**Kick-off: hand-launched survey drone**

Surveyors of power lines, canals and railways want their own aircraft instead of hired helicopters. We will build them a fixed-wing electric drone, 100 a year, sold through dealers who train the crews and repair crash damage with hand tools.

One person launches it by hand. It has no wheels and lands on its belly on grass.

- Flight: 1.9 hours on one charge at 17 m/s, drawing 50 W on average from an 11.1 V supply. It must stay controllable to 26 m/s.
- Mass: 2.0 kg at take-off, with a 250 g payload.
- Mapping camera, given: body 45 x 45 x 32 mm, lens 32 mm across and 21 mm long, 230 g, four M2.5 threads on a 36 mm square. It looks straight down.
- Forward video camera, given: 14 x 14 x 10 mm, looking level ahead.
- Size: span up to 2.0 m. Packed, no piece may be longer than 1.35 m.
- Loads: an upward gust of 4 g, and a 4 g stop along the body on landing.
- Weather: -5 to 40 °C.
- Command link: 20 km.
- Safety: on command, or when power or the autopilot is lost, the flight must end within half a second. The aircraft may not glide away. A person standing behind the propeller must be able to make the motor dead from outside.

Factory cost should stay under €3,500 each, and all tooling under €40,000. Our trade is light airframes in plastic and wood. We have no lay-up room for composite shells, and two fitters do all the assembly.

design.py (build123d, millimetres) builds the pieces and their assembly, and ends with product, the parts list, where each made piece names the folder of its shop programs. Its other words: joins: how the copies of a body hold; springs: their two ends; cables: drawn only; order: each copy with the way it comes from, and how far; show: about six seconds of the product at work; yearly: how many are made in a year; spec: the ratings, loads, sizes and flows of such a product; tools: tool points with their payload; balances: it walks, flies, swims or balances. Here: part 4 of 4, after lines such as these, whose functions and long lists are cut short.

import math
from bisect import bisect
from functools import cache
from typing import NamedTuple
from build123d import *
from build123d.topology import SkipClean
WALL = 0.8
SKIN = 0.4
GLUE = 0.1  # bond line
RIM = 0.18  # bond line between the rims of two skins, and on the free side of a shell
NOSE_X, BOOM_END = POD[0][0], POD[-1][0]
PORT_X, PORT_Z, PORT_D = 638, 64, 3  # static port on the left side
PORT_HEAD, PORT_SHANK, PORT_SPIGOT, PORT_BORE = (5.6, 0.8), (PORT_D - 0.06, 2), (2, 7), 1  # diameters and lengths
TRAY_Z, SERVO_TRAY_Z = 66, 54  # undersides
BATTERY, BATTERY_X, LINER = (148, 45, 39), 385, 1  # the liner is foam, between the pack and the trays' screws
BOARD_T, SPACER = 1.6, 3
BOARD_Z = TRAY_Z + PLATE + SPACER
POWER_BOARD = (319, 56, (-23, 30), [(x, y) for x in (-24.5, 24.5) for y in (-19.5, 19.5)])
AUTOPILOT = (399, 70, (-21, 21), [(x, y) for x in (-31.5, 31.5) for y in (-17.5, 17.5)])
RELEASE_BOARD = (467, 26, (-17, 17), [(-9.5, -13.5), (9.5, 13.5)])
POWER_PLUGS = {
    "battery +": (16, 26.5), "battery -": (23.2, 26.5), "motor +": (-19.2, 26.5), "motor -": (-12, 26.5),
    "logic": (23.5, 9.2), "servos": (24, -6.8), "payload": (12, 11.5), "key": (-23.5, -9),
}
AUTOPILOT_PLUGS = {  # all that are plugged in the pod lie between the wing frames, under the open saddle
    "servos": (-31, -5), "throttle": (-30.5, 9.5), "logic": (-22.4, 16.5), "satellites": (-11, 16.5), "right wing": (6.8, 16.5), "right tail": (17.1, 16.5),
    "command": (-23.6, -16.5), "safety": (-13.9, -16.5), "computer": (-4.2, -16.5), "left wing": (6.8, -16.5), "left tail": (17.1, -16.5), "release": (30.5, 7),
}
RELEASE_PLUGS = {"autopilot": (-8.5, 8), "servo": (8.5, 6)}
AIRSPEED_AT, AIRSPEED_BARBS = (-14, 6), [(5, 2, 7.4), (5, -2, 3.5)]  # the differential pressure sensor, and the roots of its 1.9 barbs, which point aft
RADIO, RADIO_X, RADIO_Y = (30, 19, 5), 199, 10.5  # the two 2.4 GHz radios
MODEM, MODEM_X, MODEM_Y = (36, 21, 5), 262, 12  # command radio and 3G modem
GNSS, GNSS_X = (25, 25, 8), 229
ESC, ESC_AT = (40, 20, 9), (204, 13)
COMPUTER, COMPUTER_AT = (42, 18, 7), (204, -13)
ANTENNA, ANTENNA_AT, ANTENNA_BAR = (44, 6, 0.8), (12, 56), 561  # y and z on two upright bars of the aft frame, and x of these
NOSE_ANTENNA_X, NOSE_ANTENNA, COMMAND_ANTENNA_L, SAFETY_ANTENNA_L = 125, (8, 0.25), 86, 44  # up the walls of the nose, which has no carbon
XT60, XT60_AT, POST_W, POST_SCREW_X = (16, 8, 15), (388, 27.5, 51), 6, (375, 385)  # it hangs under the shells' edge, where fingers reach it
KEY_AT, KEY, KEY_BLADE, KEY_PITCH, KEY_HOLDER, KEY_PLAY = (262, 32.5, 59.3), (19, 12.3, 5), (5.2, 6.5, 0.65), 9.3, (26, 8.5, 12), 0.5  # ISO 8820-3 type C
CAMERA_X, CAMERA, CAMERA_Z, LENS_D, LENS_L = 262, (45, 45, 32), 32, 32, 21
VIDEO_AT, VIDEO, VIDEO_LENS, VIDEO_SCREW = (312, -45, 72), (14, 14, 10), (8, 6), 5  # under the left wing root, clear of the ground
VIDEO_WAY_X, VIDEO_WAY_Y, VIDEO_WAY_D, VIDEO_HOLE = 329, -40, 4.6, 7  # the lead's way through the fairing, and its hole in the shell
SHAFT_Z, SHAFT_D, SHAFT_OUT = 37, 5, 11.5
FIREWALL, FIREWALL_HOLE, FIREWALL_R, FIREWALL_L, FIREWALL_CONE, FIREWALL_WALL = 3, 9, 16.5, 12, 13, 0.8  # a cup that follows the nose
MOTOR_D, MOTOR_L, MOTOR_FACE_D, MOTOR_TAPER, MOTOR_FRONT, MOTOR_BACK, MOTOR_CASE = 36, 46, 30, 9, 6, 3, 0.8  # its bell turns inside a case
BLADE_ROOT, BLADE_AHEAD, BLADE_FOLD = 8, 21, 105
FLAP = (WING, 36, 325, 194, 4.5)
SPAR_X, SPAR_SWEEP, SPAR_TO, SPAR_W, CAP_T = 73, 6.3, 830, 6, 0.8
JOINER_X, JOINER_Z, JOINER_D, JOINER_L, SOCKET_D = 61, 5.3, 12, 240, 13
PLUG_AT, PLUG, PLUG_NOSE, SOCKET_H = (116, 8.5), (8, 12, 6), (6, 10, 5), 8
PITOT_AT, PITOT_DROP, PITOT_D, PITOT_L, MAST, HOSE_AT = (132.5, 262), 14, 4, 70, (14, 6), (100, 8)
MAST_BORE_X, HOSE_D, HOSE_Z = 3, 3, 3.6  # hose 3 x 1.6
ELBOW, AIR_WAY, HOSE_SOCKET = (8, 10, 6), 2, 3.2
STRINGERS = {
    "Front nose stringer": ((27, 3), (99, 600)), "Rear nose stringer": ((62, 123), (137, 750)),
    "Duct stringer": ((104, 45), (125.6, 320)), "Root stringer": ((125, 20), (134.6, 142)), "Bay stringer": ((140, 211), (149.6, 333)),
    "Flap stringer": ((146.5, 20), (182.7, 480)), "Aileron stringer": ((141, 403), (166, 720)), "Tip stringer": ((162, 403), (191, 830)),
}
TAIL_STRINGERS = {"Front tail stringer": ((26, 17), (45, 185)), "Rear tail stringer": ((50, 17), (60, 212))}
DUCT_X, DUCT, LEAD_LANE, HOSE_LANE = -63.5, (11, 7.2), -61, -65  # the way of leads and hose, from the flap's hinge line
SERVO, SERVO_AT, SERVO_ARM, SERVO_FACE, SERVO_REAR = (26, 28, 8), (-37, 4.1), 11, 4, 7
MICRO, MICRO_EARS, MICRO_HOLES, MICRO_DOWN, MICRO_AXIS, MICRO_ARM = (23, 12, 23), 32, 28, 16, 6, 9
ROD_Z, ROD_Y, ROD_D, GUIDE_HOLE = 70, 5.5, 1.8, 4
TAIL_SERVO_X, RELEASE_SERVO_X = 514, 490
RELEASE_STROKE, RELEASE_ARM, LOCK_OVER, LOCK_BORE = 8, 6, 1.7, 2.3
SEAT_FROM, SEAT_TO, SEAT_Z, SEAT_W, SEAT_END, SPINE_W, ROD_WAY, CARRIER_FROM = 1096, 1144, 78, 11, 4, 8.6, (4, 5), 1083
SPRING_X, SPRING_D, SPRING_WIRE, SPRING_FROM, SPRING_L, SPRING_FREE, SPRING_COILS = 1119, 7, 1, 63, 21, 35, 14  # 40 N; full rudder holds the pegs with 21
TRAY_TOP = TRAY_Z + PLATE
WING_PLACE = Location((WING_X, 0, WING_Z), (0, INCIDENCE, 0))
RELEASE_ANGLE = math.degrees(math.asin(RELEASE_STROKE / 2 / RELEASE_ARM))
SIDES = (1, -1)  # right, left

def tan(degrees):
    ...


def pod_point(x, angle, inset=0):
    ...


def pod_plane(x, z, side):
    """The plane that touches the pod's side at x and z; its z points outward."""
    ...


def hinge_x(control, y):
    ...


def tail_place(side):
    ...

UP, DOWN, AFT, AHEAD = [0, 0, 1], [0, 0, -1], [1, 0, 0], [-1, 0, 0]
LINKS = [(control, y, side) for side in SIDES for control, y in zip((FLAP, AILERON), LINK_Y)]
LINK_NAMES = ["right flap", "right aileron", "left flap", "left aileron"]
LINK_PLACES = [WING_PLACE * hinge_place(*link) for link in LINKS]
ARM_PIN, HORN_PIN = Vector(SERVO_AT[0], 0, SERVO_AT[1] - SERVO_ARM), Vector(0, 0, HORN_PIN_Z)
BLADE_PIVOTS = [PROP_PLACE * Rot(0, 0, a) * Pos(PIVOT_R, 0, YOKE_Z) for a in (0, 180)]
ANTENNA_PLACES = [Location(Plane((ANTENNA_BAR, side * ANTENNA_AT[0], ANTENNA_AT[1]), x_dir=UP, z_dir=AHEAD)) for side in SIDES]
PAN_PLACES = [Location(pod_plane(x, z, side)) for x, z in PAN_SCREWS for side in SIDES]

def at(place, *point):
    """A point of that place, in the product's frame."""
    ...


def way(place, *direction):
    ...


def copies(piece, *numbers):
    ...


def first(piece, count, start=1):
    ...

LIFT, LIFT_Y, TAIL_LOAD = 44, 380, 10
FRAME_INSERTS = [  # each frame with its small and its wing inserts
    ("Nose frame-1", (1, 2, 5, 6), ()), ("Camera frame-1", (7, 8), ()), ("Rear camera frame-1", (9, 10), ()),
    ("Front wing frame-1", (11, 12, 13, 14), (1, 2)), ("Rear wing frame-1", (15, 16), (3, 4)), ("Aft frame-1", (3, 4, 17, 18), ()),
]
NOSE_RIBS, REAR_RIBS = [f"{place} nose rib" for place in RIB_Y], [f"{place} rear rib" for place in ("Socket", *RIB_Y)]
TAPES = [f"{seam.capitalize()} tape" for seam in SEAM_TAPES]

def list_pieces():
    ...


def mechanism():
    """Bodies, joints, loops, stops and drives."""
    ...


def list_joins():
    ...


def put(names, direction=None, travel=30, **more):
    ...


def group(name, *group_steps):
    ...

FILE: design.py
def wing_order(k, hand, side):
    up, down = way(WING_PLACE, *UP), way(WING_PLACE, *DOWN)
    order = [put(f"{hand} lower skin-1")]
    order += [put(f"{name}-{k}", up) for name in ("Lower spar cap", "Spar web", "Upper spar cap", "Flap spar", "Aileron spar")]
    order += [put([f"{name}-{k}" for name in names], up) for names in (STRINGERS, NOSE_RIBS + REAR_RIBS)]
    order += [put(f"{name}-{k}", up) for name in ("Root rib", "Socket rib", "Joiner bed", "Front screw block", "Rear screw block", "Wing plug")]
    order += [put(f"Joiner socket-{k}", [0, -side, 0], 140), put(first(f"{hand} servo frame", 2), up)]
    if side > 0:
        order += [put(["Pitot mast-1", "Hose elbow-1"], up), put("Pitot tube-1", way(WING_PLACE, *AHEAD), 90), put("Wing dowel-1", [0, -1, 0])]
    order += [put(f"{hand} nose bead-1", in_place="poured"), put(f"{hand} upper skin-1", up)]
    for n, kind in enumerate(("Flap", "Aileron"), 2 * k - 1):
        name, link = LINK_NAMES[n - 1], LINK_PLACES[n - 1]
        along = way(link, *(HORN_PIN - ARM_PIN).normalized())
        order += [
            group(name, put(f"{kind} sheet-{k}"), put(f"Horn plug-{n}", up), put(f"Control horn-{n}", down), put(f"{hand} {kind.lower()} shell-1", up)),
            put(f"@{name}", way(WING_PLACE, *AFT), 60), put(f"{kind} hinge-{k}", path=[way(link, 0, 0, -0.5), way(link, -8, 0, 0), way(link, 0, 0, -30)]),
            put([f"Wing servo-{n}", f"Wing servo output-{n}"], down), put(first("Servo screw", 2, 2 * n - 1), down),
            put(f"Servo cover-{n}", down), put(first("Cover screw", 2, 2 * n - 1), down),
            group(f"{name} link", put(f"Clevis-{2 * n - 1}"), put(f"Link rod-{n}", along), put(first("Link nut", 2, 2 * n - 1), along), put(f"Clevis-{2 * n}", along)),
            put(f"@{name} link", down), put(first("Clevis pin", 2, 2 * n - 1), way(link, 0, 1, 0), 10),
        ]
    return group(f"{hand.lower()} wing", *order)


def tail_order(k, hand, side):
    panel, name = tail_place(side), hand.lower()
    under, over, inward = way(panel, *UP), way(panel, *DOWN), way(panel, 0, side, 0)
    return [
        group(
            f"{name} tail panel", put(f"{hand} tail top skin-1"), *[put(f"{piece}-{k}", under) for piece in (*TAIL_STRINGERS, "Tail root rib", "Tail rib", "Tail spar")],
            put(f"Tail joiner-{k}", inward, 90), put(f"Tail locating pin-{k}", inward), put(f"{hand} tail bead-1", in_place="poured"), put(f"{hand} tail under skin-1", under),
            group(f"{name} ruddervator", put(f"Ruddervator sheet-{k}"), put(f"{hand} tail horn-1", under), put(f"Horn pin-{k}", inward), put(f"{hand} ruddervator shell-1", under)),
            put(f"@{name} ruddervator", AFT, 60), put(f"Ruddervator hinge-{k}", over),
        ),
        put(f"@{name} tail panel", way(panel, 0, -side, 0), 40),
    ]


def list_order():
    left, right = [0, -1, 0], [0, 1, 0]
    order = [put("Right shell-1"), put([f"{name}-1" for name in ("Right side longeron", "Right saddle longeron", "Command antenna", *TAPES)], left, 60)]
    for holder, small, large in FRAME_INSERTS:
        fitting = [put(f"Small insert-{n}", way(PAN_PLACES[n - 1], *UP) if n <= len(PAN_PLACES) else DOWN, 8) for n in small]
        fitting += [put(copies("Wing insert", *large), way(WING_PLACE, *UP))] if large else []
        fitting += [put([*first("Wing socket", 2), "Pitot seal-1"], way(WING_PLACE, *UP))] if holder == "Rear wing frame-1" else []
        fitting += [put(first("Antenna", 2), AHEAD)] if holder == "Aft frame-1" else []
        order += [group(holder[:-2].lower(), put(holder), *fitting), put(f"@{holder[:-2].lower()}", left, 90)]
    order += [
        put(["Firewall-1", "Front rod guide-1", "Rear rod guide-1", "Tail seat-1"], left, 60),
        group("left half", put("Left shell-1"), put(["Left side longeron-1", "Left saddle longeron-1", "Safety antenna-1"], right, 60)), put("@left half", left, 60),
        put("Static port-1", way(Location(pod_plane(PORT_X, PORT_Z, -1)), *UP)),
        put("Camera fairing-1", left), put("Forward camera-1", AHEAD), put(first("Forward camera screw", 2), AFT, 60),
        put(["Motor base-1", "Motor windings-1", "Motor bell-1", *first("Motor bearing outer ring", 2), *first("Motor bearing inner ring", 2)], path=[[180, 0, 0], [0, 0, -80]]),
        put(first("Motor screw", 4), AHEAD),
        group(
            "board tray", put("Board tray-1"), put(["Picture radio-1", "Safety radio-1", "Command radio-1", "Cellular modem-1", "Satellite receiver-1"], UP),
            put(first("Module screw", 8), DOWN), put(first("Board screw", 4), DOWN), put(first("Camera damper", 4), DOWN), put(first("Damper screw", 4), UP),
            put("Battery stop-1", DOWN), put(first("Stop screw", 2), UP), put(first("Board spacer", 4), UP), put("Power board-1", UP), put(first("Small nut", 4), UP),
            group("camera", put("Camera cradle-1"), put("Mapping camera-1", UP, 70), put(first("Camera screw", 4), DOWN)),
            put("@camera", DOWN), put(first("Damper screw", 4, 5), DOWN),
            put(["Motor controller-1", "Mission computer-1", "Key holder-1"], DOWN, 70), put("Battery pad-1", AFT),
        ),
        put("@board tray", DOWN, 100), put(first("Tray screw", 8), DOWN, 80),
        group(
            "battery tray", put("Battery tray-1"), put(first("Board screw", 6, 5), DOWN), put(["Battery stop-2", "Socket post-1"], DOWN), put(first("Stop screw", 4, 3), UP),
            put(first("Board spacer", 6, 5), UP), put(["Autopilot board-1", "Release board-1"], UP), put(first("Small nut", 6, 5), UP),
            put([*first("Standoff", 2), "Battery socket-1"], DOWN), put(first("Tray screw", 2, 15), UP), put("Battery pad-2", AHEAD),
        ),
        put("@battery tray", DOWN, 100), put(first("Tray screw", 4, 9), DOWN, 80),
        group(
            "servo tray", put("Servo tray-1"), *[put([f"Tail servo-{n}", f"Tail servo output-{n}"], UP) for n in (1, 2)],
            put(["Tail servo-3", "Tail servo output-3"], path=[[0, 0, -9], [-2, 0, 0], [0, 0, -30]]),
            put(first("Tail servo screw", 6), DOWN), put(first("Small nut", 6, 11), UP), put(first("Clevis", 2, 9), AFT, 60), put(first("Clevis pin", 2, 9), UP),
            put("Rod stopper-1", UP), put("Stopper washer-1", path=[[0, 0, -1.5], [10, 0, 0], [0, 0, 30]]),
        ),
        put("@servo tray", DOWN, 100), put(copies("Tray screw", 13, 14, 17, 18), DOWN, 80),
        put(first("Link nut", 2, 9), path=[[21, 0, 0], [0, 0, -70]]), put([*first("Tail rod", 2), "Release rod-1"], AFT, 700), put(first("Small nut", 2, 17), AFT), put(first("Rod fork", 2), AFT), put("Release spring-1", UP),
        group("tail", put("Tail carrier-1"), put(first("Tail peg", 2), DOWN), *tail_order(1, "Right", 1), *tail_order(2, "Left", -1)),
        put("@tail", UP, 40, aside={"Release rod-1": [-RELEASE_STROKE, 0, 0]}), put("Stopper screw-1", UP, 40),
        put("Battery plug-1", path=[[10, 0, 0], [0, 0, -80]]), group("battery", put("Battery-1"), put("Battery liner-1", UP)), put("@battery", DOWN, 90),
        put(first("Battery strap", 2), in_place="wound"),
        group("belly pan", put("Belly pan-1"), put("Keel frame-1", UP, 60), put("Camera window-1", UP, 60)),
        put("@belly pan", DOWN, 70), *[put(f"Pan screw-{n}", way(place, *UP)) for n, place in enumerate(PAN_PLACES, 1)],
        group("wing", wing_order(1, "Right", 1), put("@right wing"), put("Wing joiner-1", left, 140), wing_order(2, "Left", -1), put("@left wing", left, 140)),
        put("@wing", way(WING_PLACE, *UP), 40), put([*first("Front wing screw", 2), *first("Rear wing screw", 2)], way(WING_PLACE, *UP), 40),
        group(
            "propeller", put("Collet-1"), put("Backplate-1", AHEAD), put("Yoke-1", AHEAD), put("Propeller nut-1", AHEAD),
            *[step for n, pivot in enumerate(BLADE_PIVOTS, 1) for step in (put(f"Blade-{n}", way(pivot, *AFT)), put(f"Blade screw-{n}", way(pivot, 0, 1, 0)), put(f"Blade nut-{n}", way(pivot, 0, -1, 0)))],
        ),
        put("@propeller", AHEAD), put("Spinner-1", AHEAD), put("Spinner screw-1", AHEAD), put("Arming key-1", right),
    ]
    return order


def lead(d, finish, *corners):
    """A cable along straight runs between these corners, bent round each at a little over three diameters."""
    corners = [Vector(c) for c in corners]
    runs = [(b - a).normalized() for a, b in zip(corners, corners[1:])]
    points = [(corners[0], runs[0])]
    for corner, before, after in zip(corners[1:], runs, runs[1:]):
        reach = 3.3 * d * tan(before.get_angle(after) / 2)
        points += [(corner - before * reach, before), (corner + after * reach, after)]
    points.append((corners[-1], runs[-1]))
    return {"d": d, "finish": finish, "through": [["airframe", list(point), list(run)] for point, run in points]}


def cores(d, colours, *corners):
    """A flat lead: its cores lie side by side about the line through the corners."""
    corners = [Vector(c) for c in corners]
    runs = [(b - a).normalized() for a, b in zip(corners, corners[1:])]
    beside = runs[0].cross(runs[1]).normalized()
    shifts = [beside]
    for before, after in zip(runs, runs[1:]):
        mitre = (before + after).normalized()
        shifts.append(beside - before * (beside.dot(mitre) / before.dot(mitre)))
        beside -= mitre * (2 * beside.dot(mitre))
    shifts.append(beside)
    return [lead(d, f"{colour} plastic", *[c + s * (d * (k - (len(colours) - 1) / 2)) for c, s in zip(corners, shifts)]) for k, colour in enumerate(colours)]


def ribbon(*corners):
    """Ground, supply and signal."""
    return cores(0.9, ("black", "red", "white"), *corners)


def pair(d, *corners):
    return cores(d, ("black", "red"), *corners)


def coupling(d, length, start, end):
    """A plug and its socket in the middle of a straight run of a lead; the slack that lets them be drawn out is left off"""
    start, end = Vector(start), Vector(end)
    reach = (end - start).normalized() * length / 2
    return lead(d, "black plastic", (start + end) / 2 - reach, (start + end) / 2 + reach)


def plug(board, place):
    return Vector(board[0] + place[0], place[1], BOARD_Z + BOARD_T)


def rising(point, z):
    """Straight up from a socket, to the height at which its lead runs."""
    point = Vector(point)
    return point, Vector(point.X, point.Y, z)


def falling(point, z):
    return rising(point, z)[::-1]


def power_leads():
    """Along the right wall: battery, plug, power board, arming key, motor controller, motor."""
    leads, end, side = [], BATTERY_X + BATTERY[0] / 2, XT60_AT[1]
    pads = {name: plug(POWER_BOARD, place) - (0, 0, BOARD_T) for name, place in POWER_PLUGS.items()}
    for pole, finish, z in (("+", "red silicone", 40), ("-", "black silicone", 47)):
        leads += [
            lead(3.5, finish, (end, 2, z), (end + 12, 2, z), (end + 12, side - 1.5, z), (425, side, z), (XT60_AT[0] + XT60[0] / 2, side, z)),
            lead(3.5, finish, (XT60_AT[0] - XT60[0], side, z), *falling(pads[f"battery {pole}"], z)),
        ]
    (x, _, z), y, half, under = KEY_AT, pads["motor +"].Y, KEY_HOLDER[0] / 2, TRAY_Z - KEY_HOLDER[2] - 2.5
    leads += [
        lead(3.5, "red silicone", *rising(pads["motor +"], z), (x + half, y, z)),
        lead(3.5, "red silicone", (x - half, y, z), (222, y, z), (216, ESC_AT[1] + ESC[1] / 2, z + 1)),
        lead(3.5, "black silicone", *rising(pads["motor -"], under), (226, y, under), (217, ESC_AT[1] + 5, under), (212, ESC_AT[1] + 3, TRAY_Z - ESC[2])),
        lead(0.9, "red plastic", (x - half, 30, 62), (243, 32.7, 62), (243, 32.7, 71), (250, 20, 80), *falling(plug(POWER_BOARD, POWER_PLUGS["key"]), 84)),
    ]
    for n, finish in enumerate(("red silicone", "yellow silicone", "black silicone"), -1):  # they end on the back of the motor's case, which shields its bell
        start, bend = (ESC_AT[0] - ESC[0] / 2, ESC_AT[1] + 5 * n, 61), (150, ESC_AT[1] + 5 * n, 55)
        leads += [lead(3.5, finish, start, bend, (100, 4 * n, SHAFT_Z + 10), (NOSE_X + FIREWALL + MOTOR_L, 4 * n, SHAFT_Z + 10)), coupling(4.8, 20, start, bend)]
    return leads


def signal_leads():
    """They pass on either side of the satellite receiver's patch, and none over it."""
    power, pilot, release = ({name: plug(board, at) for name, at in plugs.items()} for board, plugs in ((POWER_BOARD, POWER_PLUGS), (AUTOPILOT, AUTOPILOT_PLUGS), (RELEASE_BOARD, RELEASE_PLUGS)))
    low, middle, high = 80.5, 82, 83.5  # the heights of the runs over the boards
    radio_end, modem_end, top = RADIO_X + RADIO[0] / 2 - 2.5, MODEM_X + MODEM[0] / 2 - 2.5, TRAY_TOP + 3.5

    def below(x, unit_at, unit_size, z=78):
        """Down through a notch, to a unit under the tray."""
        side = math.copysign(1, unit_at[1])
        y = unit_at[1] + side * unit_size[1] / 2
        return (x + 10, side * 17, z), (x, side * 27.2, 72.5), (x, side * 27.2, TRAY_Z - 4), (x, y, TRAY_Z - 4)

    computer_under, video = TRAY_Z - COMPUTER[2], Vector(VIDEO_WAY_X, VIDEO_WAY_Y, VIDEO_AT[2])
    leads = [
        *ribbon(*rising(power["logic"], low), *falling(pilot["logic"], low)),
        *cores(1.3, ["black"] * 4 + ["red"] * 4, *rising(power["servos"], middle), *falling(pilot["servos"], middle)),
        *ribbon(*rising(pilot["throttle"], middle), (345, 14, middle), (290, 16, low), *below(213, ESC_AT, ESC)),
        *ribbon(*rising(pilot["satellites"], middle), (378, 13, middle), (345, 10, middle), *falling((GNSS_X + GNSS[0] / 2 - 1.2, 9, TRAY_TOP + GNSS[2] - 4), middle)),
        *ribbon(*rising(pilot["command"], low), (345, -14, low), (310, 2, middle), *falling((modem_end, MODEM_Y - 6.5, top), middle)),
        *ribbon(*rising(pilot["safety"], middle), (345, -17, middle), (290, -15, middle), (240, -15, 78), *falling((radio_end, -RADIO_Y - 5.5, top), 77)),
        *ribbon(*rising(pilot["computer"], low), (385, -20, low), (345, -19.5, low), (290, -18, 79), *below(221, COMPUTER_AT, COMPUTER, 77)),
        *pair(1.2, *rising(power["payload"], high), (300, 0, high), (250, -15, 80), *below(218, COMPUTER_AT, COMPUTER, 79)),
        *ribbon(*rising((MODEM_X - MODEM[0] / 2 + 2.5, -MODEM_Y - 5, top), 76), *below(215, COMPUTER_AT, COMPUTER, 76)),
        *ribbon(*rising((radio_end, RADIO_Y - 5.5, top), 80), (radio_end, -14, 80), *below(radio_end, COMPUTER_AT, COMPUTER)[1:]),
        lead(2, "black plastic", (COMPUTER_AT[0] + 18.5, COMPUTER_AT[1] + 5, computer_under), (COMPUTER_AT[0] + 18.5, COMPUTER_AT[1] + 5, 47), (CAMERA_X - CAMERA[0] / 2, COMPUTER_AT[1] + 5, 47)),
        lead(1.3, "black plastic", (VIDEO_AT[0] + VIDEO[2], video.Y, video.Z), video, (video.X, -26, video.Z), (300, -26, video.Z), (292, -20, 76.5), *below(223, COMPUTER_AT, COMPUTER, 75.5)),
        *ribbon(*rising(pilot["release"], low), *falling(release["autopilot"], low)),
        *ribbon(*rising(release["servo"], low), (RELEASE_SERVO_X + 10, 10, low), (RELEASE_SERVO_X + 10, 10, 57.5), (RELEASE_SERVO_X + MICRO[1] / 2, 10, 57.5)),
    ]
    for hand, side in zip(("right", "left"), SIDES):
        y, socket = side * (ROD_Y + MICRO_ARM + 4), at(WING_PLACE, PLUG_AT[0], side * PLUG_AT[1], -SKIN - GLUE - SOCKET_H)
        leads += [
            *ribbon(*rising(pilot[f"{hand} tail"], 79), (470, side * 19, 79), (490, side * 17.5, 75), (499, y, 61.3), (TAIL_SERVO_X - MICRO_AXIS, y, 61.3)),
            *ribbon(*rising(socket, middle), *falling(pilot[f"{hand} wing"], middle)),
        ]
    return leads


def antenna_leads():
    """The command and the safety radio reach the nose, the picture radio and the modem the aft frame."""
    (picture, command), (safety, modem) = (
        [(x + size[0] / 2 - 2.5, side * y + size[1] / 2 - 3, TRAY_TOP + size[2]) for x, y, size in ((RADIO_X, RADIO_Y, RADIO), (MODEM_X, MODEM_Y, MODEM))] for side in SIDES)
    leads = []
    for side, place, fore, aft in zip(SIDES, ANTENNA_PLACES, ([*rising(command, 77.5), (220, 15, 77.5)], rising(safety, 77.5)), (rising(picture, 77), rising(modem, 79))):
        feed = pod_point(NOSE_ANTENNA_X, side * 90, WALL + RIM + NOSE_ANTENNA[1])
        leads += [
            lead(1.1, "black plastic", *fore, (185, side * 5, 75), (165, side * 5, 68), (145, side * 22, 60), feed),
            lead(1.1, "black plastic", *aft, (295, side * 19, 77), (370, side * 21, 77), (430, side * 21, 77), (470, side * 20.5, 76.5), (535, side * 13, 77), at(place, 10, 0, ANTENNA[2])),
        ]
    return leads


def lane(offset, y, side, z):
    """A point of the duct behind the spar."""
    return at(WING_PLACE, hinge_x(FLAP, min(y, FLAP[2])) + offset, side * y, z)


def wing_leads():
    """From each plug to its two servos; the aileron's lead lies over the flap's."""
    leads = []
    for place, (control, y, side) in zip(LINK_PLACES, LINKS):
        face, along = SERVO_AT[0] + SERVO_REAR - SERVO[0], -side * (SERVO_FACE + SERVO[1] / 2)
        low, z = (1.5, 3.4) if control is FLAP else (4.5, 6.2)
        start = [at(WING_PLACE, PLUG_AT[0], side * reach, height) for reach, height in ((PLUG_AT[1] + PLUG[1] / 2, low), (20, low), (30, z))]
        duct = [lane(LEAD_LANE, reach, side, z) for reach in (50, y - 65)]
        bay = [at(place, LEAD_LANE, along - side * 26, 3.4), at(place, LEAD_LANE, along, 3.4), at(place, face, along, 3.4)]
        leads += [*ribbon(*start, *duct, *bay), coupling(3.8, 16, *bay[:2])]
    return leads


def hoses():
    """Pitot pressure from the right wing and static pressure from the boom, to the two barbs of the autopilot's sensor."""
    total, static = (plug(AUTOPILOT, AIRSPEED_AT) + barb for barb in AIRSPEED_BARBS)
    x, y = PITOT_AT[0] + MAST_BORE_X, PITOT_AT[1]
    mast = [at(WING_PLACE, x, y - reach, HOSE_Z) for reach in (MAST[1] / 2, 16)]
    elbow = [at(WING_PLACE, HOSE_AT[0], HOSE_AT[1] + reach, HOSE_Z) for reach in (12, ELBOW[1] / 2 - HOSE_SOCKET)]
    seal, down = Vector(at(WING_PLACE, *HOSE_AT, HOSE_SOCKET + 2 - SOCKET_H)), Vector(way(WING_PLACE, *DOWN))
    port = Location(pod_plane(PORT_X, PORT_Z, -1))
    boom = [at(port, 0, 0, -PORT_SPIGOT[1]), at(port, 0, 0, -19), (605, -10.5, 66), (585, -9, 76), (562, -4.5, 79.5)]
    return [
        lead(HOSE_D, "clear", *mast, *[lane(HOSE_LANE, reach, 1, HOSE_Z) for reach in (y - 40, 40)], *elbow),
        lead(HOSE_D, "clear", seal, seal + down * ((total.Z - seal.Z) / down.Z), total),
        lead(HOSE_D, "clear", *boom, (500, -0.5, 81.5), (440, 0, 81.5), static + (16, 0, 0), static),
    ]


# Rails:  battery 11.1 V, 32 A peak: pack, XT60 plug, power board (shunt), arming key (40 A fuse), motor controller, three phases to the motor (27 A).
#         logic 5 V 3 A, from the power board's first converter, behind a 3 A fuse: autopilot (3.3 V 0.3 A), radios, satellite receiver, computer and cameras.
#         servos 5 V 8 A, from its second converter, behind a 7 A fuse, by four 2 A pins a pole: seven servos, 6.4 A with all stalled, each behind a resettable fuse.
#         release 4.3 V, from either of these rails, at 0.8 A at most, or from the release board's low-resistance 0.47 F capacitor: its watchdog and,
#         by a step-up converter to 6 V on that board, its servo, for some seconds after all else has failed.
# Stop: the arming key is pulled from outside, behind the propeller. That opens the motor's supply, and by the "key" plug shuts down both converters.
# Motor: controller on the autopilot's "throttle" plug, through a gate that passes pulses only while the release board holds RUN high; without pulses it brakes.
# Flap and aileron servos: timer outputs, by the "right wing" and "left wing" plugs and the sockets in the saddle. Tail servos: "right tail", "left tail".
# Release servo: the release board's "servo" plug. By "release" that board hears the autopilot's heartbeat and command, and the safety radio directly;
#         it drops RUN before it draws the pin, and is armed only in flight. A sag of the servo rail alone doesn't fire it.
# Inertial unit, barometer and airspeed sensor sit on the autopilot; the last has the pitot and the static hose. Battery volts and amps come by "logic".
# Satellite receiver, command radio, safety radio and computer: a serial plug each. Cameras. Each radio has its coaxial lead.
# A signal lead is drawn with three cores at most, though the logic, serial, release and wing leads have four to eight
CABLES = [*power_leads(), *signal_leads(), *antenna_leads(), *wing_leads(), *hoses()]

product = {
    "name": "Tech survey drone",
    "yearly": 100,
    "pieces": list_pieces(),
    **mechanism(),
    "joins": list_joins(),
    "springs": [{"copy": "Release spring-1", "from": ["airframe", [SPRING_X, 0, SPRING_FROM]], "to": ["tail", [SPRING_X, 0, SPRING_FROM + SPRING_L]]}],
    "cables": CABLES,
    "order": list_order(),
    "tools": [{"on": "Camera cradle-1", "at": [CAMERA_X, 0, CAMERA_Z], "payload_kg": 0.25}],
    "balances": True,
    "show": [
        {"move": {"right blade": BLADE_AHEAD, "left blade": BLADE_AHEAD, "propeller": 1080, "right ruddervator": -20, "left ruddervator": -20}, "seconds": 0.9},
        {"move": {"propeller": 2880, "right aileron": -20, "left aileron": 12, "right ruddervator": -15, "left ruddervator": 15}, "seconds": 1, "steady": True},
        {"move": {"propeller": 4680, "right aileron": 12, "left aileron": -20, "right ruddervator": 15, "left ruddervator": -15}, "seconds": 1, "steady": True},
        {"move": {"propeller": 5760, "right aileron": 0, "left aileron": 0, "right ruddervator": 20, "left ruddervator": 20}, "seconds": 0.9},
        {"move": {"right blade": BLADE_FOLD, "left blade": BLADE_FOLD, "right flap": 40, "left flap": 40, "right ruddervator": 0, "left ruddervator": 0}, "seconds": 1.2},
        {"move": {"release": -2 * RELEASE_ANGLE}, "seconds": 0.6},
    ],
    "spec": {
        "size": [1200, 1800, None], "grams": 2000, "volts": 11.1, "watts": 50, "run_hours": 1.9,
        "loads": [
            *[{"on": f"Upper spar cap-{n}", "newtons": LIFT, "way": UP, "at": at(WING_PLACE, SPAR_X + LIFT_Y * tan(SPAR_SWEEP), side * LIFT_Y, JOINER_Z)} for n, side in enumerate(SIDES, 1)],
            {"on": "Tail seat-1", "newtons": TAIL_LOAD, "way": DOWN, "at": [SPRING_X, 0, SEAT_Z]},  # full elevator at 26 m/s
        ],
    },
}
